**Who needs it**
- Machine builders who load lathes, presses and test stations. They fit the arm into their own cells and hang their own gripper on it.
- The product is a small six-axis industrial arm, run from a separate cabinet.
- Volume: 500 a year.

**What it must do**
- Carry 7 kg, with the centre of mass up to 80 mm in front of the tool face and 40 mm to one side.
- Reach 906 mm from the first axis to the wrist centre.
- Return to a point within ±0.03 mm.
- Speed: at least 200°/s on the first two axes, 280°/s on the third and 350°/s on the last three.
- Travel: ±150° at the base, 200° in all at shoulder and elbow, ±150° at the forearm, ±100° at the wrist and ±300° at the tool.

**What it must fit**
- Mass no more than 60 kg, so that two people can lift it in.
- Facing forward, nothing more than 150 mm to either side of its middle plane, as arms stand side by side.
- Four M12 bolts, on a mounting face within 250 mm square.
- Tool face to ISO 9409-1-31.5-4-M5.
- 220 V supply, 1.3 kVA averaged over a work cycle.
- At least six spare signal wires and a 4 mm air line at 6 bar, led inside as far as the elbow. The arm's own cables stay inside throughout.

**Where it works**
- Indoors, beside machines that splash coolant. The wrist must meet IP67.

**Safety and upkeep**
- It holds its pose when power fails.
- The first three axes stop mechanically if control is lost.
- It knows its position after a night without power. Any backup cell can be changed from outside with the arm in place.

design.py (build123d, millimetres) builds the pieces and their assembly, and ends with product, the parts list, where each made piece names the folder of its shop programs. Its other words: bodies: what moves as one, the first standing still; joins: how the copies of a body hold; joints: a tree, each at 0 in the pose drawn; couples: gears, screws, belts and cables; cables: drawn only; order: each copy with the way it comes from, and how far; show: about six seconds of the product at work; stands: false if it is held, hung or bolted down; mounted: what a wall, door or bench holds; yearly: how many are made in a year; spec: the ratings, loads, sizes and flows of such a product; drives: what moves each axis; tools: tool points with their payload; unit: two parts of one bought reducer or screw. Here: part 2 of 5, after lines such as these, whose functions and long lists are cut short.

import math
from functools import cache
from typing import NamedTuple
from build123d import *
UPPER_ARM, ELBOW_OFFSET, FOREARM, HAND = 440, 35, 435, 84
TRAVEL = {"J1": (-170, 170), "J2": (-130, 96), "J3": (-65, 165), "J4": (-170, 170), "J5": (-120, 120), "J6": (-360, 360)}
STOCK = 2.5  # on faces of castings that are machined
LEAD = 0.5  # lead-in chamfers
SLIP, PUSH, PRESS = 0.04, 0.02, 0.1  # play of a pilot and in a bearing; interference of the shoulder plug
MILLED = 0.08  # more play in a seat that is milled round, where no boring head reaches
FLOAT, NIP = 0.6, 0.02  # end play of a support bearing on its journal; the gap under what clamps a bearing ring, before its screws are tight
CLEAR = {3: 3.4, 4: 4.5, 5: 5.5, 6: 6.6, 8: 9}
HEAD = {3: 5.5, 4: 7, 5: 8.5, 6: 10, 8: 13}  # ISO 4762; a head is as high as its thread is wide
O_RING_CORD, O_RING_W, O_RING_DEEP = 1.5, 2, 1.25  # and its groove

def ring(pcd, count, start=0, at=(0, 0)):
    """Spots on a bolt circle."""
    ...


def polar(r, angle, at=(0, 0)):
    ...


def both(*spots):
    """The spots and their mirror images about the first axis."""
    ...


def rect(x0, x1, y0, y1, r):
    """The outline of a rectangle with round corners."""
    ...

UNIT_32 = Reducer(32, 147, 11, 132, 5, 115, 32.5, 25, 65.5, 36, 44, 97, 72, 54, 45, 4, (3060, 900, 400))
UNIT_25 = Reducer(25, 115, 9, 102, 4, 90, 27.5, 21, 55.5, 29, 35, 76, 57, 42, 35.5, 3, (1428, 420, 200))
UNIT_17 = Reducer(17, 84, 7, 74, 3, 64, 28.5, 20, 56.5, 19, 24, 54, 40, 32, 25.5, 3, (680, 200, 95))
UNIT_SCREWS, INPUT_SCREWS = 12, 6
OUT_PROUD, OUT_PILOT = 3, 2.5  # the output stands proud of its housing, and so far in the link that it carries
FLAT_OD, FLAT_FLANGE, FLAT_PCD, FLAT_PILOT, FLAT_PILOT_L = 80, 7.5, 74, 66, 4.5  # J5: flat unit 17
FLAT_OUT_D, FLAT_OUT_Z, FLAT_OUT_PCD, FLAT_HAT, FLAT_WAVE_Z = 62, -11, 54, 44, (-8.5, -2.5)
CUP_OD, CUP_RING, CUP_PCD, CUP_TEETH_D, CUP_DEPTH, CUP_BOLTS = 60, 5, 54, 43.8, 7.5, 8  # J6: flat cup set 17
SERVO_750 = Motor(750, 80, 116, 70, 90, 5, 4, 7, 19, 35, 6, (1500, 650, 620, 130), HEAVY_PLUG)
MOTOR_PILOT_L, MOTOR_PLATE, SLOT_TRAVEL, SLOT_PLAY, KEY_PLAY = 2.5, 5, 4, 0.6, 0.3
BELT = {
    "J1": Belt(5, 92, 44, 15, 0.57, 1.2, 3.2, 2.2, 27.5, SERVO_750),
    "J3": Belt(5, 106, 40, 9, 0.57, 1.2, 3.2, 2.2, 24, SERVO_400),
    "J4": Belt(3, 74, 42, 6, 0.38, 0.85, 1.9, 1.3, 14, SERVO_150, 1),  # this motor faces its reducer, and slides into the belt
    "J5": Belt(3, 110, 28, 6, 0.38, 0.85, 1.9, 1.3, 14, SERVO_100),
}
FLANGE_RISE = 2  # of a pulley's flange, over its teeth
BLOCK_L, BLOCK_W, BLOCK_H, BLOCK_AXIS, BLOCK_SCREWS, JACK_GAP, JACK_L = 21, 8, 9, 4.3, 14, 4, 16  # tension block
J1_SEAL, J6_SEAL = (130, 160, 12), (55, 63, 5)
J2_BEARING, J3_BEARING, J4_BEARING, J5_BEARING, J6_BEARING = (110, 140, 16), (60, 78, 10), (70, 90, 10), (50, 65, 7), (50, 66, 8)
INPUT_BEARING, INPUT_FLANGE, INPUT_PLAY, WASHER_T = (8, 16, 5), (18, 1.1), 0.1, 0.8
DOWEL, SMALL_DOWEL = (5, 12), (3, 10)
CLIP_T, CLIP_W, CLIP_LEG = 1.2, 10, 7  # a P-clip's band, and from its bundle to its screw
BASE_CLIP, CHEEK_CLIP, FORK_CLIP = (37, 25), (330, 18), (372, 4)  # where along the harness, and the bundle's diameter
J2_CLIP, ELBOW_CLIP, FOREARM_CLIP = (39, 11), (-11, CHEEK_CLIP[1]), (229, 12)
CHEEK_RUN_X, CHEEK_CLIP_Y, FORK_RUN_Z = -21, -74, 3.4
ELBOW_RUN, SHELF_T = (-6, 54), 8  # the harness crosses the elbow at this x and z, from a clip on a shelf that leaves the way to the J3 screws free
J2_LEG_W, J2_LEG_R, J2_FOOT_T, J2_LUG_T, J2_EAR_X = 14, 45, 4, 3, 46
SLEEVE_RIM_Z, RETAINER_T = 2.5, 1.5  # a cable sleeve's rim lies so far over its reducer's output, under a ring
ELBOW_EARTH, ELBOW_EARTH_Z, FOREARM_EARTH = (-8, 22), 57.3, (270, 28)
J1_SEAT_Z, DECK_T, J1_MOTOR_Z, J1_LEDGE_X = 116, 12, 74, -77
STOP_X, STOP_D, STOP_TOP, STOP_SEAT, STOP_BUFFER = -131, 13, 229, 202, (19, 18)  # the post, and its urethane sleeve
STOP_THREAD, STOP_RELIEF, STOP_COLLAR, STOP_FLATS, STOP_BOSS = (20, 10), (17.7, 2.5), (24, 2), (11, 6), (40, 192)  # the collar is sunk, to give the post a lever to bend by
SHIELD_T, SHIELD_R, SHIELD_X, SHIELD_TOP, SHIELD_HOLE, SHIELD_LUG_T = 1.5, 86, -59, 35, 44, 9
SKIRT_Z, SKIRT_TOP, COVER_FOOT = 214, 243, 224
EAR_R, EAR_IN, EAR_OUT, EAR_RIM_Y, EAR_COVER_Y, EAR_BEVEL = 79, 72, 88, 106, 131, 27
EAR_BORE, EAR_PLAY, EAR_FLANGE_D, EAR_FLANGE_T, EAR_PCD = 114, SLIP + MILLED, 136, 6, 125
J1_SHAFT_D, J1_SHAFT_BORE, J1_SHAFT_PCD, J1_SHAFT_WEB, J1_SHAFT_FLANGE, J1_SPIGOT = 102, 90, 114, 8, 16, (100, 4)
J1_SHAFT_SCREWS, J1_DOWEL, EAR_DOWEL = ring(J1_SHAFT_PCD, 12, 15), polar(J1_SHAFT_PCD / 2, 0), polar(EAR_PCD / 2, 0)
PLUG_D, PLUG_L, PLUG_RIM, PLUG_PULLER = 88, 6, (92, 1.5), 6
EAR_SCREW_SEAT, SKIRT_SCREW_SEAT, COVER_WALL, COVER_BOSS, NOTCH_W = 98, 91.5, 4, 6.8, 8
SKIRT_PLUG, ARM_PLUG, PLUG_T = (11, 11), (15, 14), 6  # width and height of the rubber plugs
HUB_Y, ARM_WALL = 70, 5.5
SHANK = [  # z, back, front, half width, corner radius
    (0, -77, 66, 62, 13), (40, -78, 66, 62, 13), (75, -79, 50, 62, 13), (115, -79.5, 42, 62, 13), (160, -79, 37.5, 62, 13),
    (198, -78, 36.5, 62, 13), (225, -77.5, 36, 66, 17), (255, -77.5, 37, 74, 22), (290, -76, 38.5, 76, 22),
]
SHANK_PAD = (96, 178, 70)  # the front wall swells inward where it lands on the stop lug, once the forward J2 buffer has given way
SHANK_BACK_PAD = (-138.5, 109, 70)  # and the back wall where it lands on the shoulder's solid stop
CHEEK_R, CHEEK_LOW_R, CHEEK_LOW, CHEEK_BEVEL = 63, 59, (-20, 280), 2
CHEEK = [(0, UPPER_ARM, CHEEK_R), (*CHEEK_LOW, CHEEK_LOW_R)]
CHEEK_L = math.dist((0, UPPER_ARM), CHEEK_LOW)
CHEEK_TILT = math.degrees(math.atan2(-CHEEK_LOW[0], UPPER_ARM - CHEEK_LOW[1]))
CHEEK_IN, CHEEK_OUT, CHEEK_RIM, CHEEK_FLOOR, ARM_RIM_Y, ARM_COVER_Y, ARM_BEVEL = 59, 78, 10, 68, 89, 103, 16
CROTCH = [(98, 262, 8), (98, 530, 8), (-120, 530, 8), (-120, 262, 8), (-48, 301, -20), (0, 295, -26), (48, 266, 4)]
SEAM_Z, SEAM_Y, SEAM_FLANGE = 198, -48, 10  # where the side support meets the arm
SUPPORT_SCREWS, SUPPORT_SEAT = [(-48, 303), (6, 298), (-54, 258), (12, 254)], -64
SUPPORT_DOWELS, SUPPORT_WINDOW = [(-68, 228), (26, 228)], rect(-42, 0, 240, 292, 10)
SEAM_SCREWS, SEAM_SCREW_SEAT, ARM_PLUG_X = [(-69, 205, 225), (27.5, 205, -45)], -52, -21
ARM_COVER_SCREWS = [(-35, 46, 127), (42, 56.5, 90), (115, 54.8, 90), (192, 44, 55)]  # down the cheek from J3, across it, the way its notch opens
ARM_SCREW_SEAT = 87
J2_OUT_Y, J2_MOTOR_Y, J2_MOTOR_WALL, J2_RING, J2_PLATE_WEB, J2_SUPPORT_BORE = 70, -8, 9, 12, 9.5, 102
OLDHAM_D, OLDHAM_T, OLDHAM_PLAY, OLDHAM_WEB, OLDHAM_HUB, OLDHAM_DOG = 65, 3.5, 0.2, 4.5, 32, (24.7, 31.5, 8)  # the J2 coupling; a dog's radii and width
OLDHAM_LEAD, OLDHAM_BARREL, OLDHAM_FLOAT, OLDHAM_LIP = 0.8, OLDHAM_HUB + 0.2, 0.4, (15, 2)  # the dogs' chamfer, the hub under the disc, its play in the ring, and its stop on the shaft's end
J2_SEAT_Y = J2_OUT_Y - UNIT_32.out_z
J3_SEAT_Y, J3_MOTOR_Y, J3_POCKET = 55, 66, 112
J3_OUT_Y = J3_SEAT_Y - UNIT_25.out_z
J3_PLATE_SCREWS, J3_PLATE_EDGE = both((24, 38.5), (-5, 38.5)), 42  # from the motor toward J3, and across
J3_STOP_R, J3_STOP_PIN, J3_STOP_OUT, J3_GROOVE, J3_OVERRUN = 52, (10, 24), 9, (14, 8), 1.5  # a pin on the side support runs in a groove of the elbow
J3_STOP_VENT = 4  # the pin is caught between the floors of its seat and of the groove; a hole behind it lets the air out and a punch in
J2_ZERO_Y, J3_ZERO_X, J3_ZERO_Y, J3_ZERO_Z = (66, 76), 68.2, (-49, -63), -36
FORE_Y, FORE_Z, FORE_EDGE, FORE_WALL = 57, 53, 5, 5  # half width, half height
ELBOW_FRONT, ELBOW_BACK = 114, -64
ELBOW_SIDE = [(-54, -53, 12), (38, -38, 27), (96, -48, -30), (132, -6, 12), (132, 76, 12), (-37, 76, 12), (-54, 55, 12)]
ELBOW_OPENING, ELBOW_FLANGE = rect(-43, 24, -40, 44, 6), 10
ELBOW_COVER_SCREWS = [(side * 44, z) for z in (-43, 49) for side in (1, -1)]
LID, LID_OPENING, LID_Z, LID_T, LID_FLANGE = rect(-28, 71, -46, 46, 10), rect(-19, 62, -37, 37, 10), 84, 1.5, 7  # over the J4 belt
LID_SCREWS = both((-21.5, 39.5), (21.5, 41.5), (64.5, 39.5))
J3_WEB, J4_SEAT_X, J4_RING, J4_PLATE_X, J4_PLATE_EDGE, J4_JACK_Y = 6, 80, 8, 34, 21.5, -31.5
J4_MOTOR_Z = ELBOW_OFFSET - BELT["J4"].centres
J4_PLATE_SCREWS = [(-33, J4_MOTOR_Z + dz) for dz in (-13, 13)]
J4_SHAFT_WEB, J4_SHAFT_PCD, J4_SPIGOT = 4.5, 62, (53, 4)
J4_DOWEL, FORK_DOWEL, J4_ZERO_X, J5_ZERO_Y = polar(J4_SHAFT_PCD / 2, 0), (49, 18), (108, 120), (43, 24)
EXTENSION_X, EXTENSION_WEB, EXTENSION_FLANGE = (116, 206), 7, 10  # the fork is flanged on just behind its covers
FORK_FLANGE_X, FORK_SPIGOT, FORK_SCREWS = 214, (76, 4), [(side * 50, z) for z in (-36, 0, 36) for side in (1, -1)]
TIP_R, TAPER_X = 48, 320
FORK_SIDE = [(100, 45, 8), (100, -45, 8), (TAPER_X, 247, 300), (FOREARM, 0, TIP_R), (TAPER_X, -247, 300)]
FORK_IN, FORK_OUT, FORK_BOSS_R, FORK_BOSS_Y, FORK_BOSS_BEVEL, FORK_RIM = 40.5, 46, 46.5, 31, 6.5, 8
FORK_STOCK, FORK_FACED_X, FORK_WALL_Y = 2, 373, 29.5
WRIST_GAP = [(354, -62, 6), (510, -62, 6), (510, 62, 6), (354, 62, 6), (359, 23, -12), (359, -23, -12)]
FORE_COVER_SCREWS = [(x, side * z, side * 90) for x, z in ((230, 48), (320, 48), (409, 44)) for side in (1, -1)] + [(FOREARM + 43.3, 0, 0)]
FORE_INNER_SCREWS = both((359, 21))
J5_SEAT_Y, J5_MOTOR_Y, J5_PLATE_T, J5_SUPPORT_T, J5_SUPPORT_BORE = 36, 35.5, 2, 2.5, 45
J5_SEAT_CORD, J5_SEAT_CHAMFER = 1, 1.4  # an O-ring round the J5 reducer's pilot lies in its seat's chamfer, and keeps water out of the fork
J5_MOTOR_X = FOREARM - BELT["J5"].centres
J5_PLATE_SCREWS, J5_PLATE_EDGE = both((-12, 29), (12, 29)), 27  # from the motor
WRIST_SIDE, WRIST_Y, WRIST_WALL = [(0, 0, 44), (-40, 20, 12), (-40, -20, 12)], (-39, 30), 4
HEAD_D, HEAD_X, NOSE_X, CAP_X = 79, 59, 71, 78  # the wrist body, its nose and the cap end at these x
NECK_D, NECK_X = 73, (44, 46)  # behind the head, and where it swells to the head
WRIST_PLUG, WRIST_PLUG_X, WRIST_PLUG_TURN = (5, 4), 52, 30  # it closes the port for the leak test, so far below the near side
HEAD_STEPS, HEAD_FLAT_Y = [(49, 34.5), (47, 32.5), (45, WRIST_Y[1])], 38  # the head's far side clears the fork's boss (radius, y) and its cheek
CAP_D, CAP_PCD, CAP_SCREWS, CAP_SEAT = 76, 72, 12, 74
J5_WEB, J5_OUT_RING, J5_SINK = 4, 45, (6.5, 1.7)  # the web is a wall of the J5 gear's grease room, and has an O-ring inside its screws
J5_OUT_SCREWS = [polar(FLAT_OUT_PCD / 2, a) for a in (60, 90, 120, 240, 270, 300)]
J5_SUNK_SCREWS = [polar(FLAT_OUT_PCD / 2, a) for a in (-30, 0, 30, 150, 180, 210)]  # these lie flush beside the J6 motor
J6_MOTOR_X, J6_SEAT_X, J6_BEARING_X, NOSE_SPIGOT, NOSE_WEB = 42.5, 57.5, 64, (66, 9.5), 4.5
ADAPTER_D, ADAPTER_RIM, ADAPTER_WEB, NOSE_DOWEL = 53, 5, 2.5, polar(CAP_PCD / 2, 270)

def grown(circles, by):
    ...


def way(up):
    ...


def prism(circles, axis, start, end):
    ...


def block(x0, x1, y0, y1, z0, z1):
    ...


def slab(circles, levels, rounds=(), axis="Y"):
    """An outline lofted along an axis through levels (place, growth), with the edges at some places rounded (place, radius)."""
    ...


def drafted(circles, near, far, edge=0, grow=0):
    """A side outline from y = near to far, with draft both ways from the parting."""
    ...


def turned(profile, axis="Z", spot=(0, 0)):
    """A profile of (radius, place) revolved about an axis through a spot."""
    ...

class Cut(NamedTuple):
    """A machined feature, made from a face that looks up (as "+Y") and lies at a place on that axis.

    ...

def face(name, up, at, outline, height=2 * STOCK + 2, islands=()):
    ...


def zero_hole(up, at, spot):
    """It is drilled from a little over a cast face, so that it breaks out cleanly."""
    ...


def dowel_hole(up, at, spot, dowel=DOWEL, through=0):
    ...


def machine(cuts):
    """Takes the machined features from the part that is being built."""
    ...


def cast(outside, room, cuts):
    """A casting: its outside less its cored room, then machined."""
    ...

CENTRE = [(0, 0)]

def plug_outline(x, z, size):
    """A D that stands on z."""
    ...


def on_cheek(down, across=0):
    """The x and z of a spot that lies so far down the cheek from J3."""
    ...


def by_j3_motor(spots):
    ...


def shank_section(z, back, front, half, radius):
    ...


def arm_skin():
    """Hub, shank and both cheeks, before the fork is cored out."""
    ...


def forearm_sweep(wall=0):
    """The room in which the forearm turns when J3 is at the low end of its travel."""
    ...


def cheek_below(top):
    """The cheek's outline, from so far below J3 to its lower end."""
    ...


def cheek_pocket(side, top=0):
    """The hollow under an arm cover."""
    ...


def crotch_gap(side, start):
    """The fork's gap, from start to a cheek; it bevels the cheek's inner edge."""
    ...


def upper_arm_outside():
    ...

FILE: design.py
@cache
def upper_arm_room():
    hub, barrel, wall_y = HUB_Y + 5, EAR_R - 5, J2_MOTOR_Y + J2_MOTOR_WALL
    bearing, pilot, body, flange = J2_BEARING[1] / 2 - 5, SERVO_750.pilot / 2 - STOCK, UNIT_32.body / 2 - STOCK, UNIT_32.od / 2 - 1.5
    motor = by_j3_motor([(0, 0)])[0]
    with BuildPart() as room:
        with BuildPart():
            loft([shank_section(z, back + ARM_WALL, front - ARM_WALL, SHANK[0][3] - ARM_WALL, 8) for z, back, front, *_ in [*SHANK[1:], (330, -71, 44)]])
            add(prism([(0, 0, EAR_R + 0.5)], "Y", -HUB_Y, HUB_Y), mode=Mode.SUBTRACT)
            add([prism([pad], "Y", -HUB_Y, HUB_Y) for pad in (SHANK_PAD, SHANK_BACK_PAD)], mode=Mode.SUBTRACT)
            add(prism(grown(CROTCH, 5)[:-1] + [(48, 266, 9)], "Y", -HUB_Y, HUB_Y), mode=Mode.SUBTRACT)
            add(slab(rect(-150, 150, SEAM_Z - 4, 600, 8), [(SEAM_Y + SEAM_FLANGE, 0), (-HUB_Y, 12)]), mode=Mode.SUBTRACT)
            add(forearm_sweep(ARM_WALL), mode=Mode.SUBTRACT)
        add(forearm_sweep())
        add(turned([(0, -hub), (bearing, -hub), (bearing, -49), (barrel, -45), (barrel, J2_MOTOR_Y - STOCK - 3), (barrel - 3, J2_MOTOR_Y - STOCK), (pilot, J2_MOTOR_Y - STOCK),
                    (pilot, wall_y), (barrel - 3, wall_y), (barrel, wall_y + 3), (barrel, J2_SEAT_Y - J2_RING - 3), (barrel - 3, J2_SEAT_Y - J2_RING), (body, J2_SEAT_Y - J2_RING),
                    (body, J2_SEAT_Y + STOCK), (flange, J2_SEAT_Y + STOCK), (flange, hub), (0, hub)], "Y"))
        for near, far in ((-44, -15), (6, 28)):  # windows from the hub to the shank
            add(prism(rect(-52, 26, near, far, 6), "Z", 40, 95))
        with BuildPart():  # the fork's gap, less the reducer's seat
            add(crotch_gap(1, SEAM_Y - 5))
            add(prism([(0, UPPER_ARM, UNIT_25.od / 2)], "Y", J3_SEAT_Y - STOCK, CHEEK_IN + 1), mode=Mode.SUBTRACT)
        add(prism([(0, UPPER_ARM, UNIT_25.body / 2 - STOCK)], "Y", 0, CHEEK_OUT + 5))
        add(cheek_pocket(1, J3_POCKET))
        add(prism([(*spot, 5) for spot in by_j3_motor([(-28, 27), (31, 27), (31, -27), (-28, -27)])], "Y", 40, CHEEK_FLOOR + 1))
        add(prism(SUPPORT_WINDOW, "Y", SEAM_Y - 5, 0))
    return room.part


CHEEK_SCREWS = [on_cheek(down, side * across) for down, across, _ in ARM_COVER_SCREWS for side in (1, -1)]
J2_SLEEVE_SCREWS = [polar(J2_LEG_R, a) for a in (90, 180)]
J3_BLOCK = J3_PLATE_EDGE + JACK_GAP + BLOCK_W / 2
UPPER_ARM_CUTS = [
    face("hub, far end", "+Y", HUB_Y, [(0, 0, EAR_R + 3)], STOCK + 1),
    face("cover face", "+Y", CHEEK_OUT, grown(CHEEK, 3), STOCK + 1),
    face("flat at the gate", "+Y", -14, rect(-32, 32, -EAR_R - 28, -EAR_R - 0.9, 10), 50),
    Cut("J2 reducer's flange", "pocket", "+Y", HUB_Y, CENTRE, UNIT_32.od + 1.5, HUB_Y - J2_SEAT_Y),
    Cut("J2 reducer", "seat", "+Y", J2_SEAT_Y, CENTRE, UNIT_32.body + MILLED, J2_RING + 0.5, True),
    face("J3 motor plate", "+Y", J3_MOTOR_Y, grown(cheek_below(J3_POCKET), -CHEEK_RIM - 1), CHEEK_FLOOR - J3_MOTOR_Y + 2),
    Cut("J2 reducer's screws", "tap", "+Y", J2_SEAT_Y, ring(UNIT_32.pcd, UNIT_SCREWS), 5, J2_RING, True),
    Cut("J3 motor plate's screws", "tap", "+Y", J3_MOTOR_Y, by_j3_motor(J3_PLATE_SCREWS), 4, 10, True),
    Cut("tension block screws", "tap", "+Y", J3_MOTOR_Y, by_j3_motor(both((J3_BLOCK, BLOCK_SCREWS / 2))), 3, 8, True),
    Cut("cover screws", "tap", "+Y", CHEEK_OUT, CHEEK_SCREWS, 4, 8.5),
    face("hub, near end", "-Y", -HUB_Y, [(0, 0, EAR_R + 3)], STOCK + 1),
    face("side support's face", "-Y", SEAM_Y, rect(-100, 62, SEAM_Z, 340, 10), 20),
    face("J3 reducer's face", "-Y", J3_SEAT_Y, [(0, UPPER_ARM, UNIT_25.od / 2 + 2)], STOCK + 0.5),
    Cut("support bearing", "seat", "-Y", -HUB_Y, CENTRE, J2_BEARING[1] + MILLED, J2_BEARING[2]),
    Cut("J2 motor's face", "pocket", "-Y", J2_MOTOR_Y - STOCK - 0.5, CENTRE, 112, STOCK + 0.5),
    Cut("J2 motor", "seat", "-Y", J2_MOTOR_Y, CENTRE, SERVO_750.pilot + MILLED, J2_MOTOR_WALL + 0.5, True),
    Cut("J3 reducer", "seat", "-Y", J3_SEAT_Y, [(0, UPPER_ARM)], UNIT_25.body + MILLED, CHEEK_OUT - J3_SEAT_Y + 0.5, True),
    Cut("side support's screws", "tap", "-Y", SEAM_Y, SUPPORT_SCREWS + SEAM_SCREWS, 5, 10.5, True),
    Cut("side support's dowels", "ream", "-Y", SEAM_Y, SUPPORT_DOWELS, 5, 6),
]
UPPER_ARM_JIG = [
    Cut("J2 motor's screws", "tap", "-Y", J2_MOTOR_Y, SERVO_750.holes, 5, J2_MOTOR_WALL, True),
    Cut("J2 sleeve's screws", "tap", "-Y", J2_MOTOR_Y, J2_SLEEVE_SCREWS, 3, J2_MOTOR_WALL, True),
    zero_hole("+X", EAR_R, (J2_ZERO_Y[0], 0)),
    Cut("J3 reducer's screws", "tap", "-Y", J3_SEAT_Y, ring(UNIT_25.pcd, UNIT_SCREWS, 0, (0, UPPER_ARM)), 4, 8.5),
]


def make_upper_arm():
    return cast(upper_arm_outside(), upper_arm_room(), UPPER_ARM_CUTS + UPPER_ARM_JIG)


CHEEK_CLIP_SPOT = (CHEEK_RUN_X + CHEEK_CLIP[1] / 2 + CLIP_LEG, CHEEK_CLIP[0])
J3_STOP_SPOT = (0, UPPER_ARM - J3_STOP_R)


@cache
def side_support_outside():
    with BuildPart() as support:
        add(arm_skin())
        add(slab(rect(-150, 150, SEAM_Z + 0.5, 600, 3), [(SEAM_Y + STOCK, 0.2), (-100, -0.9)]), mode=Mode.INTERSECT)
    return support.part


@cache
def side_support_room():
    spigot = (0, UPPER_ARM)
    with BuildPart() as room:
        with BuildPart():
            add(crotch_gap(-1, SEAM_Y + 5))
            add(prism([(*spigot, J3_BEARING[0] / 2 + 3)], "Y", -CHEEK_IN - 1, SEAM_Y + 6), mode=Mode.SUBTRACT)
        add(forearm_sweep())
        add(cheek_pocket(-1))
        add(slab([(*J3_STOP_SPOT, 11)], [(-CHEEK_FLOOR + 1, 0.5), (-CHEEK_OUT + 2, 0)]), mode=Mode.SUBTRACT)
        add(slab([(*CHEEK_CLIP_SPOT, 8), (CHEEK_RUN_X, CHEEK_CLIP[0], 7)], [(-CHEEK_FLOOR + 1, 0.5), (CHEEK_CLIP_Y - 1.5, 0)]), mode=Mode.SUBTRACT)
        add(turned([(0, -72), (29, -72), (29, -CHEEK_FLOOR), (24, -63), (24, SEAM_Y + 5), (0, SEAM_Y + 5)], "Y", spigot))
        add(prism(SUPPORT_WINDOW, "Y", -72, SEAM_Y + 5))
    return room.part


SIDE_SUPPORT_CUTS = [
    face("joint face", "+Y", SEAM_Y, [(0, UPPER_ARM, 45), (-85, 310, 12), (-85, 195, 12), (45, 195, 12), (45, 310, 12)], STOCK + 1),
    face("bearing spigot", "+Y", -FORE_Y - FLOAT, [(0, UPPER_ARM, 52)], FORE_Y + SEAM_Y + 2, ([(0, UPPER_ARM, (J3_BEARING[0] - PUSH) / 2)],)),
    Cut("J3 stop pin", "seat", "+Y", -CHEEK_IN, [J3_STOP_SPOT], J3_STOP_PIN[0], J3_STOP_PIN[1] - J3_STOP_OUT),
    Cut("J3 stop pin's vent", "drill", "+Y", -CHEEK_IN, [J3_STOP_SPOT], J3_STOP_VENT, CHEEK_OUT - 2 - CHEEK_IN, True),
    Cut("dowels", "ream", "+Y", SEAM_Y, SUPPORT_DOWELS, 5, 7),
    Cut("screws", "drill", "+Y", SEAM_Y, SUPPORT_SCREWS, CLEAR[5], SEAM_Y - SUPPORT_SEAT + 1, True),
    Cut("seam screws", "drill", "+Y", SEAM_Y, SEAM_SCREWS, CLEAR[5], SEAM_Y - SEAM_SCREW_SEAT + 1, True),
    face("cover face", "-Y", -CHEEK_OUT, grown(CHEEK, 3), STOCK + 1),
    Cut("screws' heads", "pocket", "-Y", -CHEEK_FLOOR - 2, SUPPORT_SCREWS, 10, CHEEK_FLOOR + 2 + SUPPORT_SEAT),
    Cut("seam screws' heads", "notch", "-Y", SEAM_SCREW_SEAT, SEAM_SCREWS, 11, 16),
    face("plug notch", "-Y", -SHANK[0][3] + PLUG_T, plug_outline(ARM_PLUG_X, SEAM_Z + 0.5, ARM_PLUG), PLUG_T + 5),
    face("harness clip's seat", "-Y", CHEEK_CLIP_Y, rect(CHEEK_RUN_X - 14, CHEEK_CLIP_SPOT[0] + 14, CHEEK_CLIP[0] - 14, CHEEK_CLIP[0] + 14, 8), 2),
    Cut("cover screws", "tap", "-Y", -CHEEK_OUT, CHEEK_SCREWS, 4, 8.5),
    Cut("harness clip's screw", "tap", "-Y", CHEEK_CLIP_Y, [CHEEK_CLIP_SPOT], 4, 7.5),
]
SIDE_SUPPORT_JIG = [zero_hole("+X", CHEEK_R + J3_ZERO_Z * math.tan(math.radians(CHEEK_TILT)) + 0.5, (J3_ZERO_Y[1], UPPER_ARM + J3_ZERO_Z))]


def make_side_support():
    return cast(side_support_outside(), side_support_room(), SIDE_SUPPORT_CUTS + SIDE_SUPPORT_JIG)


ARM_COVER = [(0, 0, CHEEK_R), (CHEEK_L, 0, CHEEK_LOW_R)]  # x runs down the cheek, z = 0 is the joint face
ARM_COVER_NOTCHES = [(down, side * across, side * a) for down, across, a in ARM_COVER_SCREWS for side in (1, -1)]
ARM_COVER_CUTS = [
    face("joint face", "-Z", 0, grown(ARM_COVER, 3), 3),
    Cut("screws", "drill", "-Z", 0, ARM_COVER_NOTCHES, CLEAR[4], ARM_SCREW_SEAT - CHEEK_OUT + 1, True),
    Cut("screws' heads", "notch", "+Z", ARM_SCREW_SEAT - CHEEK_OUT, ARM_COVER_NOTCHES, NOTCH_W, 16),
]


@cache
def arm_cover_outside():
    rim, top = ARM_RIM_Y - CHEEK_OUT, ARM_COVER_Y - CHEEK_OUT
    return slab(ARM_COVER, [(-2, 0), (rim, -0.4), (top, -ARM_BEVEL)], [(top, 12), (rim, 7)], "Z")


@cache
def arm_cover_room():
    rim, top, wall = ARM_RIM_Y - CHEEK_OUT - 1.6, ARM_COVER_Y - CHEEK_OUT - COVER_WALL, COVER_WALL
    with BuildPart() as room:
        add(slab(ARM_COVER, [(-3, -wall), (rim, -0.5 - wall), (top, -ARM_BEVEL - 1.5)], [(top, 8), (rim, 3)], "Z"))
        for x, y, a in ARM_COVER_NOTCHES:  # screw bosses
            add(slab([(x, y, COVER_BOSS), (*polar(10, a, (x, y)), COVER_BOSS + 3)], [(-4, 0), (top + 1, 0.7)], axis="Z"), mode=Mode.SUBTRACT)
    return room.part


def make_arm_cover():
    return cast(arm_cover_outside(), arm_cover_room(), ARM_COVER_CUTS)


# ================================================================ elbow
J4_SPOT = [(0, ELBOW_OFFSET)]
J4_BLOCK_Z = J4_MOTOR_Z + J4_PLATE_EDGE + JACK_GAP + BLOCK_W / 2
SHELF_Z, ELBOW_CLIP_SPOT = ELBOW_RUN[1] - ELBOW_CLIP[1] / 2 - CLIP_T, (ELBOW_RUN[0] + ELBOW_CLIP[1] / 2 + CLIP_LEG, ELBOW_CLIP[0])
J3_PIN_TO_BUFFER = math.degrees((J3_STOP_PIN[0] + J3_GROOVE[0]) / 2 / J3_STOP_R) + J3_OVERRUN
J3_BUFFERS = [polar(J3_STOP_R, -90 - end - way_on * J3_PIN_TO_BUFFER) for end, way_on in zip(TRAVEL["J3"], (-1, 1))]
J3_GROOVE_OUTLINE = [(*J3_BUFFERS[1], J3_GROOVE[0] / 2 + 0.05), (0, 0, J3_STOP_R + J3_GROOVE[0] / 2), (*J3_BUFFERS[0], J3_GROOVE[0] / 2 + 0.05), (0, 0, J3_GROOVE[0] / 2 + 0.1 - J3_STOP_R)]


def between(x0, x1):
    """What lies between two machined ends, with their stock and draft."""
    return drafted(rect(x0 - STOCK, x1 + STOCK, -120, 120, 5), -FORE_Y - 1, FORE_Y + 1, grow=-0.5)


@cache
def elbow_outside():
    with BuildPart() as elbow:
        add(drafted(ELBOW_SIDE, -FORE_Y, FORE_Y, FORE_EDGE, -0.5))
        add(between(-100, ELBOW_FRONT), mode=Mode.INTERSECT)
    return elbow.part


@cache
def elbow_room():
    inside, web = FORE_Y - FORE_WALL, J3_OUT_Y - J3_WEB - STOCK
    shoulder, recess, heads = J3_BEARING[1] / 2 - 4, UNIT_25.od / 2 + 1.5, J3_SEAT_Y - UNIT_25.flange - 5.5
    with BuildPart() as room:
        add(slab(ELBOW_SIDE, [(-inside, -FORE_WALL), (inside, -FORE_WALL)], [(-inside, 4), (inside, 4)]))
        add(block(ELBOW_BACK + ELBOW_FLANGE, J4_SEAT_X - J4_RING, -FORE_Y, FORE_Y, -100, 100), mode=Mode.INTERSECT)
        add(turned([(0, -FORE_Y), (J3_STOP_R + 14, -FORE_Y), (J3_STOP_R + 10, -44), (0, -44)], "Y"), mode=Mode.SUBTRACT)
        add(turned([(0, web), (46, web), (50, heads - 5), (recess + 4, heads - 5), (recess + 6, FORE_Y), (0, FORE_Y)], "Y"), mode=Mode.SUBTRACT)
        add(prism(rect(-FORE_Y, -25, J4_MOTOR_Z - 21, J4_MOTOR_Z + 21, 4), "X", J4_PLATE_X - STOCK, J4_PLATE_X + 9), mode=Mode.SUBTRACT)
        add(prism(rect(-FORE_Y, J4_JACK_Y + 11, J4_BLOCK_Z - 10, J4_BLOCK_Z + 6, 4), "X", J4_PLATE_X - STOCK, J4_PLATE_X + 5.5), mode=Mode.SUBTRACT)  # pad for the tension block
        add(prism(rect(ELBOW_CLIP_SPOT[0] - 6, ELBOW_CLIP_SPOT[0] + 6, -36, ELBOW_CLIP_SPOT[1] + 6, 3), "Z", SHELF_Z - SHELF_T, SHELF_Z), mode=Mode.SUBTRACT)
        add(prism(rect(ELBOW_CLIP_SPOT[0] - 6, ELBOW_CLIP_SPOT[0] + 6, -FORE_Y, -28, 3), "Z", SHELF_Z - SHELF_T, SHELF_Z + 16), mode=Mode.SUBTRACT)
        add(prism(rect(ELBOW_EARTH[0] - 6, ELBOW_EARTH[0] + 6, ELBOW_EARTH[1] - 6, heads - 1, 3), "Z", ELBOW_EARTH_Z - 7, ELBOW_EARTH_Z), mode=Mode.SUBTRACT)
        add(prism(grown(LID, 3), "Z", LID_Z - LID_FLANGE, 100), mode=Mode.SUBTRACT)
        add(prism(LID_OPENING, "Z", LID_Z - LID_FLANGE - 1, 100))
        add(turned([(0, -FORE_Y - 3), (shoulder, -FORE_Y - 3), (shoulder, -39), (0, -39)], "Y"))
        add(turned([(0, 0), (20, 0), (20, heads), (recess, heads), (recess + 0.3, FORE_Y + 3), (0, FORE_Y + 3)], "Y"))
        add(turned([(0, 60), (UNIT_17.body / 2 - STOCK, 60), (UNIT_17.body / 2 - STOCK, J4_SEAT_X + STOCK), (UNIT_17.od / 2 - 1.5, J4_SEAT_X + STOCK),
                    (UNIT_17.od / 2 - 1.5, ELBOW_FRONT + 6), (0, ELBOW_FRONT + 6)], "X", J4_SPOT[0]))
        add(prism(ELBOW_OPENING, "X", ELBOW_BACK - 6, ELBOW_BACK + ELBOW_FLANGE + 1))
    return room.part


ELBOW_CUTS = [
    Cut("room for the J3 reducer's body", "pocket", "+Y", J3_OUT_Y + 7, CENTRE, UNIT_25.body + 3, 7 - OUT_PILOT),
    Cut("J3 output", "seat", "+Y", J3_OUT_Y + OUT_PILOT, CENTRE, UNIT_25.out_d + SLIP, OUT_PILOT),
    Cut("J3 output's screws", "drill", "+Y", J3_OUT_Y, ring(UNIT_25.out_pcd, UNIT_SCREWS), CLEAR[4], J3_WEB + STOCK, True),
    Cut("support bearing", "seat", "-Y", -FORE_Y, CENTRE, J3_BEARING[1] + PUSH, J3_BEARING[2]),
    face("J3 stop groove", "-Y", J3_GROOVE[1] - FORE_Y, J3_GROOVE_OUTLINE, J3_GROOVE[1] + 0.5),
    Cut("J3 screws' heads", "pocket", "-Y", J3_OUT_Y - J3_WEB - STOCK - 0.5, CENTRE, 66, STOCK + 0.5),
    face("front", "+X", ELBOW_FRONT, rect(-70, 70, -30, 100, 12)),
    Cut("J4 bearing", "seat", "+X", ELBOW_FRONT, J4_SPOT, J4_BEARING[1] + PUSH, J4_BEARING[2] + 1),
    Cut("J4 reducer's flange", "pocket", "+X", ELBOW_FRONT - J4_BEARING[2] - 1, J4_SPOT, UNIT_17.od + 1.5, ELBOW_FRONT - J4_BEARING[2] - 1 - J4_SEAT_X),
    Cut("J4 reducer", "seat", "+X", J4_SEAT_X, J4_SPOT, UNIT_17.body, J4_RING + 0.5, True),
    face("cover face", "-X", ELBOW_BACK, rect(-70, 70, -75, 80, 12), 4),
    face("J4 motor plate", "-X", J4_PLATE_X, rect(-42.5, -16, J4_MOTOR_Z - 25, J4_BLOCK_Z + 16, 10), STOCK + 0.5),
    Cut("cover screws", "tap", "-X", ELBOW_BACK, ELBOW_COVER_SCREWS, 4, ELBOW_FLANGE, True),
    face("lid's recess", "+Z", LID_Z, grown(LID, 0.5)),
    Cut("lid's screws", "tap", "+Z", LID_Z, LID_SCREWS, 3, LID_FLANGE, True),
]
ELBOW_JIG = [
    Cut("J4 reducer's screws", "tap", "+X", J4_SEAT_X, ring(UNIT_17.pcd, UNIT_SCREWS, 0, J4_SPOT[0]), 3, J4_RING, True),
    Cut("J4 motor plate's screws", "tap", "-X", J4_PLATE_X, J4_PLATE_SCREWS, 4, 9, True),
    Cut("tension block screws", "tap", "-X", J4_PLATE_X, [(J4_JACK_Y + y, J4_BLOCK_Z) for _, y in both((0, BLOCK_SCREWS / 2))], 3, 5.5, True),
    Cut("harness clip's screw", "tap", "+Z", SHELF_Z, [ELBOW_CLIP_SPOT], 4, SHELF_T, True),
    Cut("earth lead's screw", "tap", "+Z", ELBOW_EARTH_Z, [ELBOW_EARTH], 4, 7, True),
    zero_hole("+X", J3_ZERO_X, (J3_ZERO_Y[0], J3_ZERO_Z)),
    zero_hole("+Z", ELBOW_OFFSET + FORE_Z + 0.5, (J4_ZERO_X[0], 0)),
]


def make_elbow_housing():
    return cast(elbow_outside(), elbow_room(), ELBOW_CUTS + ELBOW_JIG)


# ================================================================ forearm
@cache
def forearm_skin():
    return drafted(FORK_SIDE, -FORE_Y, FORE_Y, FORE_EDGE, -0.5)


@cache
def extension_outside():
    with BuildPart() as extension:
        add(forearm_skin())
        add(between(*EXTENSION_X), mode=Mode.INTERSECT)
    return extension.part


@cache
def extension_room():
    back, front = EXTENSION_X
    y, z = FORE_Y - FORE_WALL + 0.5, FORE_Z - FORE_WALL + 0.5
    with BuildPart() as room:
        add(slab(rect(-y, y, -z, z, 6), [(back + EXTENSION_WEB + 1.5, 0), (front - EXTENSION_FLANGE, 0)], [(back + EXTENSION_WEB + 1.5, 3), (front - EXTENSION_FLANGE, 3)], "X"))
        add(prism([(0, 0, J4_SPIGOT[0] / 2 - STOCK)], "X", back - 6, back + 20))
        add(prism([(0, 0, FORK_SPIGOT[0] / 2 - STOCK)], "X", front - 20, front + 6))
    return room.part


EXTENSION_CUTS = [
    face("rear", "-X", EXTENSION_X[0], rect(-70, 70, -66, 66, 12)),
    Cut("J4 shaft's spigot", "seat", "-X", EXTENSION_X[0], CENTRE, J4_SPIGOT[0], EXTENSION_WEB + 2, True),
    Cut("J4 shaft's screws", "drill", "-X", EXTENSION_X[0], ring(J4_SHAFT_PCD, 8, 22.5), CLEAR[4], EXTENSION_WEB + 2, True),
    dowel_hole("-X", EXTENSION_X[0], J4_DOWEL, through=EXTENSION_WEB + 2),
    face("front", "+X", EXTENSION_X[1], rect(-70, 70, -66, 66, 12)),
    Cut("fork's spigot", "seat", "+X", EXTENSION_X[1], CENTRE, FORK_SPIGOT[0], EXTENSION_FLANGE + 0.5, True),
    Cut("screws' heads", "pocket", "+X", EXTENSION_X[0] + EXTENSION_WEB + 2, CENTRE, 72, 2),
    Cut("fork's screws", "tap", "+X", EXTENSION_X[1], FORK_SCREWS, 4, EXTENSION_FLANGE, True),
    dowel_hole("+X", EXTENSION_X[1], FORK_DOWEL, through=EXTENSION_FLANGE),
]
EXTENSION_JIG = [zero_hole("+Z", FORE_Z + 0.5, (J4_ZERO_X[1], 0))]


def make_extension():
    return cast(extension_outside(), extension_room(), EXTENSION_CUTS + EXTENSION_JIG)


J5_SPOT = [(FOREARM, 0)]
FORK_CLIP_SPOTS = both((FORK_CLIP[0], FORK_RUN_Z + FORK_CLIP[1] / 2 + CLIP_LEG))
FOREARM_CLIP_SPOT = (FOREARM_CLIP[0], 1 - FOREARM_CLIP[1] / 2 - CLIP_LEG)
J5_BLOCK_X = J5_MOTOR_X + J5_PLATE_EDGE + JACK_GAP + BLOCK_W / 2


@cache
def fork_outside():
    with BuildPart() as fork:
        add(forearm_skin())
        add(between(EXTENSION_X[1] - FORK_SPIGOT[1] + 1, 600), mode=Mode.INTERSECT)
        for side in (1, -1):
            add(slab(rect(FORK_FLANGE_X + 2, 520, -80, 80, 3), [(side * (FORK_OUT + 2), 0), (side * 70, 0.6)]), mode=Mode.SUBTRACT)
    return fork.part

@cache
def fork_room():
    start, end, z = FORK_FLANGE_X + 2, 351, FORE_Z - FORE_WALL
    opening, rim = FORE_Z - 11, FORK_OUT - FORK_RIM
    with BuildPart() as room:
        with BuildPart():  # the gap for the wrist, less the reducer's boss
            add(prism(WRIST_GAP, "Y", FORK_STOCK - FORK_IN, FORK_IN))
            add(slab([(*J5_SPOT[0], FORK_BOSS_R)], [(FORK_BOSS_Y - FORK_STOCK, -FORK_BOSS_BEVEL - FORK_STOCK), (FORK_BOSS_Y + FORK_BOSS_BEVEL, 0), (FORK_IN + 1, 0)]), mode=Mode.SUBTRACT)
        add(slab(rect(start, end, -z + 1, z - 1, 6), [(-rim, 0), (FORK_WALL_Y, 0)], [(-rim, 2), (FORK_WALL_Y, 3)]))
        add(prism([(0, 0, FORK_SPIGOT[0] / 2 - 9)], "X", EXTENSION_X[1] - 10, start + 8))
        add(prism(rect(start + 6, end - 1, -opening, opening, 8), "Y", -FORK_OUT - 4, 0))
        add(prism(rect(start + 6, end + 1, -opening, opening, 8), "Y", J5_MOTOR_Y + 2, FORK_OUT + 4))
        add(prism(rect(242, 272, -34, 14, 8), "Y", 0, FORK_OUT))
        add(prism(rect(J5_MOTOR_X - 22, J5_MOTOR_X + 24, -22, 22, 3), "Y", 0, FORK_OUT))
        add(prism([(FOREARM, 0, FLAT_PILOT / 2 - STOCK)], "Y", -FORK_OUT - 4, FORK_OUT + 4))
    return room.part


def fork_side_cuts(up):
    y = way(up).Y * FORK_OUT
    return [
        face("cover face", up, y, rect(FORK_FLANGE_X, 500, -68, 68, 10), FORE_Y - FORK_OUT + 1),
        Cut("cover screws", "tap", up, y, FORE_COVER_SCREWS[:4] + FORE_INNER_SCREWS, 3, 7),
    ]


FORK_CUTS = [
    *fork_side_cuts("+Y"),
    face("J5 motor plate", "+Y", J5_MOTOR_Y, [(282, -35, 5), (347, -35, 5), (357, -14, -5), (360, -2, 5), (360, 2, 5), (357, 14, -5), (347, 35, 5), (282, 35, 5)], FORK_OUT - J5_MOTOR_Y + 1),
    Cut("J5 reducer's flange", "pocket", "+Y", FORK_OUT, J5_SPOT, FLAT_OD + 0.6, FORK_OUT - J5_SEAT_Y),
    Cut("J5 reducer", "seat", "+Y", J5_SEAT_Y, J5_SPOT, FLAT_PILOT, J5_SEAT_Y - FORK_BOSS_Y + FORK_STOCK + 0.5, True, lead=J5_SEAT_CHAMFER),
    Cut("J5 reducer's screws", "tap", "+Y", J5_SEAT_Y, ring(FLAT_PCD, UNIT_SCREWS, 0, J5_SPOT[0]), 3, J5_SEAT_Y - FORK_BOSS_Y + FORK_STOCK, True),
    Cut("J5 motor plate's screws", "tap", "+Y", J5_MOTOR_Y, [(J5_MOTOR_X + x, z) for x, z in J5_PLATE_SCREWS], 3, 6, True),
    Cut("tension block screws", "tap", "+Y", J5_MOTOR_Y, both((J5_BLOCK_X, BLOCK_SCREWS / 2)), 3, 7, True),
    Cut("cover screws at the tip", "tap", "+Y", FORK_OUT, FORE_COVER_SCREWS[4:], 3, FORK_OUT - FORK_BOSS_Y + FORK_STOCK, True),
    *fork_side_cuts("-Y"),
    Cut("harness clips' screws", "tap", "-Y", -FORK_OUT, FORK_CLIP_SPOTS, 4, FORK_OUT - FORK_IN + FORK_STOCK, True),
    Cut("J5 support", "seat", "-Y", -FORK_OUT, J5_SPOT, FLAT_PILOT, FORK_OUT - FORK_IN + FORK_STOCK + 0.5, True),
    Cut("screws at the tip", "tap", "-Y", -FORK_OUT, FORE_COVER_SCREWS[4:] + ring(FLAT_PCD, 6, 30, J5_SPOT[0]), 3, FORK_OUT - FORK_IN + FORK_STOCK, True),
    face("spigot's end", "-X", EXTENSION_X[1] - FORK_SPIGOT[1], rect(-70, 70, -66, 66, 12), 4),
    face("flange and spigot", "-X", EXTENSION_X[1], rect(-72, 72, -68, 68, 12), FORK_SPIGOT[1] + 0.5, ([(0, 0, (FORK_SPIGOT[0] - SLIP) / 2)],)),
    Cut("flange screws", "drill", "-X", EXTENSION_X[1], FORK_SCREWS, CLEAR[4], FORK_FLANGE_X - EXTENSION_X[1], True),
    dowel_hole("-X", EXTENSION_X[1], FORK_DOWEL, through=FORK_FLANGE_X - EXTENSION_X[1]),
    face("faces beside the wrist", "+X", FORK_FACED_X, rect(-FORK_IN, FORK_BOSS_Y, -75, 75, 10), FOREARM + TIP_R + 1 - FORK_FACED_X),
]
FORK_JIG = [
    Cut("screws of harness clip and earth lead", "tap", "-Y", FORK_WALL_Y, [FOREARM_CLIP_SPOT, FOREARM_EARTH], 4, J5_MOTOR_Y + 2 - FORK_WALL_Y, True),
    zero_hole("+Z", TIP_R, (FOREARM, J5_ZERO_Y[0])),
]


def make_forearm_fork():
    return cast(fork_outside(), fork_room(), FORK_CUTS + FORK_JIG)


# ================================================================ wrist
@cache
def wrist_outside():
    near, far = WRIST_Y
    with BuildPart() as wrist:
        add(drafted(WRIST_SIDE, near - FORK_STOCK, far + FORK_STOCK, 4, -0.4))
        add(turned([(0, NECK_X[0] - 1), (NECK_D / 2 - 1.5, NECK_X[0] - 1), (HEAD_D / 2, NECK_X[1]), (HEAD_D / 2, HEAD_X + 6), (0, HEAD_X + 6)], "X"))
        with BuildPart():
            add(prism([(0, 0, NECK_D / 2)], "X", 10, HEAD_X))
            add(block(0, HEAD_X, near - 1, far + 1, -50, 50), mode=Mode.INTERSECT)
        add(between(-100, HEAD_X), mode=Mode.INTERSECT)
    return wrist.part


@cache
def wrist_room():
    near, far = WRIST_Y
    web = J5_SEAT_Y + FLAT_OUT_Z - J5_WEB
    with BuildPart() as room:
        add(slab(WRIST_SIDE, [(near + 9.5, -WRIST_WALL), (web + 1, -WRIST_WALL)], [(near + 9.5, 2), (web + 1, 2)]))
        add(prism([(0, 0, FLAT_OUT_D / 2 - 2)], "Y", web - 2, far), mode=Mode.SUBTRACT)
        add(prism([(0, 0, J5_BEARING[1] / 2 - 4)], "Y", near - 5, near + 12))
        add(prism(rect(-27, 22, -23, 23, 5), "X", 24, J6_MOTOR_X - 1))
        add(prism([(0, 0, ADAPTER_D / 2 - 1.5)], "X", 35, HEAD_X + 6))
    return room.part


ADAPTER_RIM_X = J6_SEAT_X - CUP_RING - ADAPTER_WEB - 3.3  # the heads of the J6 reducer's screws end just before this
WRIST_CUTS = [
    face("far side", "+Y", WRIST_Y[1], [(-22, 0, 52), (0, 0, HEAD_STEPS[-1][0])], 12),
    *[Cut("step round the fork's boss", "pocket", "+Y", HEAD_D / 2 + 0.5, CENTRE, 2 * r, HEAD_D / 2 + 0.5 - y) for r, y in HEAD_STEPS[:-1]],
    face("head's flat", "+Y", HEAD_FLAT_Y, rect(40, HEAD_X + 12, -24, 24, 10)),
    face("near side", "-Y", WRIST_Y[0], rect(-70, HEAD_X + 16, -56, 56, 12)),
    Cut("J5 output", "seat", "+Y", WRIST_Y[1], CENTRE, FLAT_OUT_D + SLIP, WRIST_Y[1] - J5_SEAT_Y - FLAT_OUT_Z),
    Cut("room for the input shaft's screw", "pocket", "+Y", J5_SEAT_Y + FLAT_OUT_Z, CENTRE, 12, 2),
    Cut("O-ring's groove", "groove", "+Y", J5_SEAT_Y + FLAT_OUT_Z, CENTRE, J5_OUT_RING, O_RING_DEEP),
    Cut("J5 output's screws", "drill", "+Y", J5_SEAT_Y + FLAT_OUT_Z, J5_OUT_SCREWS + J5_SUNK_SCREWS, CLEAR[3], J5_WEB + 2, True),
    Cut("support bearing", "seat", "-Y", WRIST_Y[0], CENTRE, J5_BEARING[1] + PUSH, J5_BEARING[2]),
    Cut("way to the screws' heads", "pocket", "-Y", WRIST_Y[0] + J5_BEARING[2], CENTRE, 61, J5_SEAT_Y + FLAT_OUT_Z - J5_WEB - WRIST_Y[0] - J5_BEARING[2]),
    Cut("sunk screws' heads", "sink", "-Y", J5_SEAT_Y + FLAT_OUT_Z - J5_WEB, J5_SUNK_SCREWS, *J5_SINK),
    face("head", "+X", HEAD_X, [(0, 0, HEAD_D / 2 + 4)]),
    Cut("nose's spigot", "seat", "+X", HEAD_X, CENTRE, NOSE_SPIGOT[0], NOSE_SPIGOT[1] + 0.5),
    Cut("room for the J6 adapter's rim", "pocket", "+X", HEAD_X - NOSE_SPIGOT[1] - 0.5, CENTRE, CUP_OD + 0.6, HEAD_X - NOSE_SPIGOT[1] - 0.5 - ADAPTER_RIM_X),
    Cut("room for the J6 adapter", "pocket", "+X", ADAPTER_RIM_X, CENTRE, ADAPTER_D + 1.5, ADAPTER_RIM_X - J6_MOTOR_X + 4.5),
    dowel_hole("+X", HEAD_X, NOSE_DOWEL, SMALL_DOWEL),
    Cut("nose's screws", "tap", "+X", HEAD_X, ring(CAP_PCD, CAP_SCREWS, 15), 3, 6),
]
WRIST_JIG = [zero_hole("+Z", WRIST_SIDE[0][2], (0, J5_ZERO_Y[1]))]
WRIST_PORT = Cut("test port", "tap", "-Y", -HEAD_D / 2, [(WRIST_PLUG_X, 0)], WRIST_PLUG[0], (HEAD_D - NOSE_SPIGOT[0]) / 2 + 0.5, True)
WRIST_PORT_TURN = Rot(WRIST_PLUG_TURN, 0, 0)


def make_wrist_body():
    with BuildPart() as wrist:
        add(cast(wrist_outside(), wrist_room(), WRIST_CUTS + WRIST_JIG))
        add(WRIST_PORT_TURN * WRIST_PORT.solids()[0], mode=Mode.SUBTRACT)
    return wrist.part


class Turned(NamedTuple):
    """A turned piece along z. From start, its outside and its bore are steps (diameter, up to); grooves and outside threads are (diameter, from, to)."""

    start: float
    outer: list
    inner: list
    cuts: list = ()
    grooves: list = ()
    threads: list = ()

    def side(self, steps, sign):
        """The outside (sign 1) or the bore (-1) as points (radius, z), with a lead-in on each edge that stands out."""
        points, ends = [], [self.start, *(to for _, to in steps)]
        for k, (d, to) in enumerate(steps):
            for z, inward, other in ((ends[k], 1, k - 1), (to, -1, k + 1)):
                rise = sign * (d - steps[other][0]) / 2 if 0 <= other < len(steps) else 2
                lead = min(LEAD, round(0.3 * min(rise, to - ends[k]), 1)) if d and rise > 0 else 0
                points += [(d / 2 - sign * lead, z), (d / 2, z + inward * lead)][::inward] if lead else [(d / 2, z)]
        return points

    @property
    def section(self):
        bore = self.side(self.inner, -1)
        return self.side(self.outer, 1) + [p for k, p in enumerate(bore) if p[0] or any(q[0] for q in bore[max(k - 1, 0):k + 2]) or k in (0, len(bore) - 1)][::-1]


def lathe_piece(piece):
    with BuildPart() as part:
        with BuildSketch(Plane.XZ):
            Polygon(*piece.section, align=None)
            for d, low, high in piece.grooves:
                with Locations((d / 2, low)):
                    Rectangle(4, high - low, align=Align.MIN, mode=Mode.SUBTRACT)
        revolve(axis=Axis.Z)
        machine(piece.cuts)
    return part.part


def o_ring_groove(d, z):
    return (d - 2 * O_RING_DEEP, z - O_RING_W / 2, z + O_RING_W / 2)


def bolt_holes(name, up, at, spots, screw, depth):
    return Cut(name, "drill", up, at, spots, CLEAR[screw], depth, True)


def teeth(belt, up, floor, length):
    spots = [(*polar(belt.od / 2 - belt.deep + belt.groove / 2, a), a) for a in (360 * k / belt.pulley for k in range(belt.pulley))]
    return Cut("teeth", "teeth", up, floor, spots, belt.groove, length)


def output_holes(unit, web):
    return bolt_holes("reducer screws", "-Z", 0, ring(unit.out_pcd, UNIT_SCREWS), unit.screw, web)


def web_bore(unit, web):
    """A shaft's bore from its pilot to the top of its web, with the recess for a cable sleeve's rim."""
    return [(unit.out_d + SLIP, 0), (unit.shaft + 2, SLEEVE_RIM_Z), (unit.shaft + 8, web)]


def cable_sleeve(unit, play, wall, length, web):
    """It lines the reducer's spinning bore. Its rim is trapped in the shaft's web, which begins on z = 0."""
    d, top = unit.bore - play, web + 2 * RETAINER_T
    return Turned(-length, [(d, SLEEVE_RIM_Z), (web_bore(unit, web)[-1][0] - SLIP - MILLED, web), (d, top)], [(d - 2 * wall, top)])


PILOT_L, HUB_L, INPUT_WEB = 4, 2.25, {4: 7, 3: 4}  # a pulley's pilot on its reducer, its shortest hub, and its web by the size of its screws


def reducer_pulley(belt, unit, middle, hub=0):
    """z = 0 is the reducer's input face, and middle the belt's. A hub that is larger than the teeth is a flange."""
    low, web = middle - belt.face / 2, INPUT_WEB[unit.in_screw]
    high = middle + belt.face / 2
    floor = high + (0 if hub > belt.od else 0.3)
    top = max(high + HUB_L, PILOT_L) if hub else high
    recess = [(unit.in_pcd + HEAD[unit.in_screw] + 2, -web)] if low < -web else []
    screws = bolt_holes("screws", "+Z", 0, ring(unit.in_pcd, INPUT_SCREWS), unit.in_screw, web)
    return Turned(min(low, -web), [(belt.od, high), *([(hub, top)] if hub else [])], [*recess, (unit.bore, 0), (unit.in_d + SLIP, top)],
                  [screws, teeth(belt, "-Z", floor, floor + 0.1 - min(low, -web))])


J1_OUT_Z, J1_IN_Z = J1_SEAT_Z + UNIT_32.out_z, J1_SEAT_Z + UNIT_32.in_z
J1_TOP = SKIRT_Z - J1_OUT_Z
J1_SHAFT = Turned(-OUT_PILOT, [(J1_SHAFT_D, J1_TOP - J1_SHAFT_FLANGE), (J1_SEAL[0], J1_TOP), (J1_SPIGOT[0] - SLIP, J1_TOP + J1_SPIGOT[1])],
                  [*web_bore(UNIT_32, J1_SHAFT_WEB), (J1_SHAFT_BORE, J1_TOP + J1_SPIGOT[1])],
                  [output_holes(UNIT_32, J1_SHAFT_WEB), bolt_holes("shoulder screws", "+Z", J1_TOP, J1_SHAFT_SCREWS, 6, J1_SHAFT_FLANGE), dowel_hole("+Z", J1_TOP, J1_DOWEL)])
J1_SLEEVE = cable_sleeve(UNIT_32, 2, 2, J1_OUT_Z - SHIELD_TOP - 1, J1_SHAFT_WEB)
J1_PULLEY = reducer_pulley(BELT["J1"], UNIT_32, J1_MOTOR_Z - BELT["J1"].reach - J1_IN_Z, UNIT_32.in_d + 8)
SHOULDER_PLUG = Turned(-PLUG_L, [(PLUG_D + PRESS, 0), PLUG_RIM], [(0, PLUG_RIM[1])],  # it stops on its rim; a set screw closes the thread that it is pulled by
                       [Cut("puller's thread", "tap", "+Z", PLUG_RIM[1], CENTRE, PLUG_PULLER, PLUG_L + PLUG_RIM[1], True)])
STOP_L = STOP_TOP - STOP_SEAT
# The soft post is the weakest link of the J1 stop. It holds the drive's peak, 3.3 kN; in a crash it bends over its collar at 5 to 9 kN, and is then renewed.
# It is too weak for a crash at full stretch and speed; a stronger post must still be worked out.
STOP_POST = Turned(-STOP_THREAD[1], [(STOP_THREAD[0], 0), STOP_COLLAR, (STOP_D, STOP_L)], [(0, STOP_L)],
                   [face("spanner flat", "+Z", STOP_L - STOP_FLATS[1], rect(*sorted((side * STOP_FLATS[0] / 2, side * 16)), -10, 10, 4), STOP_FLATS[1]) for side in (1, -1)],
                   [(STOP_RELIEF[0], -STOP_RELIEF[1], 0)], [(STOP_THREAD[0], -STOP_THREAD[1], -STOP_RELIEF[1])])

EAR_FACE = EAR_OUT - EAR_FLANGE_T  # the J2 output plate and support sleeve seat here, on their z = 0
EAR_HOLES = bolt_holes("flange screws", "+Z", EAR_FLANGE_T, ring(EAR_PCD, 12, 15), 5, EAR_FLANGE_T)
EAR_RING_Z, J2_OUT_Z = -5, J2_OUT_Y - EAR_FACE
J2_OUTPUT_PLATE = Turned(J2_OUT_Z - OUT_PILOT, [(EAR_BORE - EAR_PLAY, 0), (EAR_FLANGE_D, EAR_FLANGE_T)],
                         [(UNIT_32.out_d + SLIP, J2_OUT_Z), (UNIT_32.shaft + 4, J2_OUT_Z + J2_PLATE_WEB), (UNIT_32.out_pcd + 14, EAR_FLANGE_T)],
                         [EAR_HOLES, bolt_holes("reducer screws", "+Z", J2_OUT_Z + J2_PLATE_WEB, ring(UNIT_32.out_pcd, UNIT_SCREWS), 5, J2_PLATE_WEB),
                          dowel_hole("+Z", EAR_FLANGE_T, EAR_DOWEL, through=EAR_FLANGE_T)],
                         [o_ring_groove(EAR_BORE, EAR_RING_Z)])
J2_SUPPORT = Turned(HUB_Y - J2_BEARING[2] - EAR_FACE, [(J2_BEARING[0] - PUSH, HUB_Y + FLOAT - EAR_FACE), (EAR_BORE - EAR_PLAY, 0), (EAR_FLANGE_D, EAR_FLANGE_T)],
                    [(J2_SUPPORT_BORE, EAR_FLANGE_T)], [EAR_HOLES], [o_ring_groove(EAR_BORE, EAR_RING_Z)])


def dogs(up, floor, angle, *keep):
    """The two dogs of one half of the Oldham coupling, along x or y, and their lead-ins."""
    inner, outer, width = OLDHAM_DOG
    half = (width - SLIP) / 2
    islands = [[(*polar(y, a + 90, polar(x, a)), r) for x, y, r in rect(inner, outer, -half, half, 1)] for a in (angle, angle + 180)]
    around = face("dogs", up, floor, rect(-44, 44, -44, 44, 4), OLDHAM_T + 0.1, (*islands, *keep))
    return [around, Cut("dogs' lead-ins", "chamfer", up, around.level(-OLDHAM_T), [], depth=OLDHAM_LEAD, islands=islands)]


# The J2 motor drives through an Oldham coupling: a hub on its shaft, a floating disc, and a ring on the reducer. z = 0 is the reducer's input face.
# An O-ring in the disc's bore keeps it on the hub and centres it, and still lets it float.
OLDHAM_SCREWS, OLDHAM_SINK, OLDHAM_DISC_Z = ring(UNIT_32.in_pcd, INPUT_SCREWS), 2.3, -OLDHAM_WEB - OLDHAM_PLAY - OLDHAM_T
J2_MOTOR_Z = J2_MOTOR_Y - J2_SEAT_Y - UNIT_32.in_z
J2_HUB_END, J2_HUB_FLOOR = J2_MOTOR_Z + SERVO_750.shaft_l, OLDHAM_DISC_Z - OLDHAM_PLAY
J2_HUB_TOP = J2_HUB_END + OLDHAM_LIP[1]
J2_HUB_TAP = Cut("set screw", "tap", "+X", OLDHAM_HUB / 2, [(0, J2_HUB_END / 2)], 4, (OLDHAM_HUB - SERVO_750.shaft) / 2, True)
J2_COUPLING = Turned(-OLDHAM_WEB - OLDHAM_T, [(OLDHAM_D, OUT_PROUD)], [(OLDHAM_HUB + 2 * OLDHAM_FLOAT, 0), (UNIT_32.in_d + SLIP, OUT_PROUD)],
                     [*dogs("-Z", -OLDHAM_WEB, 90), Cut("screws' heads", "pocket", "-Z", -OLDHAM_WEB, OLDHAM_SCREWS, 8.5, OLDHAM_SINK),
                      bolt_holes("screws", "-Z", OLDHAM_SINK - OLDHAM_WEB, OLDHAM_SCREWS, 4, OLDHAM_WEB - OLDHAM_SINK)])
J2_COUPLING_HUB = Turned(J2_MOTOR_Z + MOTOR_PILOT_L + 0.5, [(OLDHAM_D, J2_HUB_FLOOR + OLDHAM_T), (OLDHAM_HUB, J2_HUB_TOP)], [(SERVO_750.shaft, J2_HUB_END), (OLDHAM_LIP[0], J2_HUB_TOP)],
                         [*dogs("+Z", J2_HUB_FLOOR, 0, [(0, 0, OLDHAM_BARREL / 2)]), J2_HUB_TAP])

J3_IN_Y, J4_IN_X, J4_OUT_X = J3_SEAT_Y - UNIT_25.in_z, J4_SEAT_X + UNIT_17.in_z, J4_SEAT_X + UNIT_17.out_z
J3_PULLEY = reducer_pulley(BELT["J3"], UNIT_25, J3_IN_Y - J3_MOTOR_Y - BELT["J3"].reach)
J4_PULLEY = reducer_pulley(BELT["J4"], UNIT_17, J4_PLATE_X - MOTOR_PLATE + BELT["J4"].reach - J4_IN_X, BELT["J4"].od + 2 * FLANGE_RISE)
J4_TOP = EXTENSION_X[0] - J4_OUT_X
J4_SHAFT = Turned(-OUT_PILOT, [(J4_BEARING[0] - PUSH, ELBOW_FRONT - 1 + FLOAT - J4_OUT_X), (J4_BEARING[0] + 6, J4_TOP), (J4_SPIGOT[0] - SLIP, J4_TOP + J4_SPIGOT[1])],
                  [*web_bore(UNIT_17, J4_SHAFT_WEB), (UNIT_17.out_pcd + 7, J4_TOP + J4_SPIGOT[1])],
                  [output_holes(UNIT_17, J4_SHAFT_WEB), Cut("extension's screws", "tap", "+Z", J4_TOP, ring(J4_SHAFT_PCD, 8, 22.5), 4, 10.5), dowel_hole("+Z", J4_TOP, J4_DOWEL)])
J4_SLEEVE = cable_sleeve(UNIT_17, 1.5, 1.5, J4_OUT_X - J4_PLATE_X - 1, J4_SHAFT_WEB)

J5_TOP = FLAT_FLANGE + J5_PLATE_T  # the bearing plate and the input shaft are drawn in the reducer's frame
J5_BEARINGS_Z, J5_RING_Z = J5_TOP - 2 * INPUT_BEARING[2], FLAT_FLANGE - 2.5
J5_BEARING_PLATE = Turned(FLAT_WAVE_Z[1] + 0.5, [(FLAT_HAT - SLIP, FLAT_FLANGE), (FLAT_OD, J5_TOP)],
                          [(INPUT_FLANGE[0] + 0.5, J5_BEARINGS_Z + INPUT_FLANGE[1] + INPUT_PLAY), (INPUT_BEARING[1], J5_TOP - INPUT_FLANGE[1]), (INPUT_FLANGE[0] + 0.5, J5_TOP)],  # the two bearings' flanges hold it both ways
                          [bolt_holes("screws", "+Z", J5_TOP, ring(FLAT_PCD, UNIT_SCREWS), 3, J5_PLATE_T)], [o_ring_groove(FLAT_HAT, J5_RING_Z)])
J5_TEETH_Z, J5_FLAT = J5_TOP + 0.5, INPUT_BEARING[0] / 2 - 0.6
J5_INPUT_SHAFT = Turned(FLAT_WAVE_Z[0] + 0.2, [(INPUT_BEARING[0] - PUSH, J5_TOP), (INPUT_BEARING[0] + 2, J5_TEETH_Z), (BELT["J5"].od, J5_TEETH_Z + BELT["J5"].face)],
                        [(0, J5_TEETH_Z + BELT["J5"].face)],
                        [teeth(BELT["J5"], "+Z", J5_TEETH_Z - 0.3, BELT["J5"].face + 0.4), face("flat", "-Z", FLAT_WAVE_Z[1], rect(J5_FLAT, 16, -10, 10, 3), 6),
                         Cut("end screw", "tap", "-Z", FLAT_WAVE_Z[0] + 0.2, CENTRE, 3, 8)])
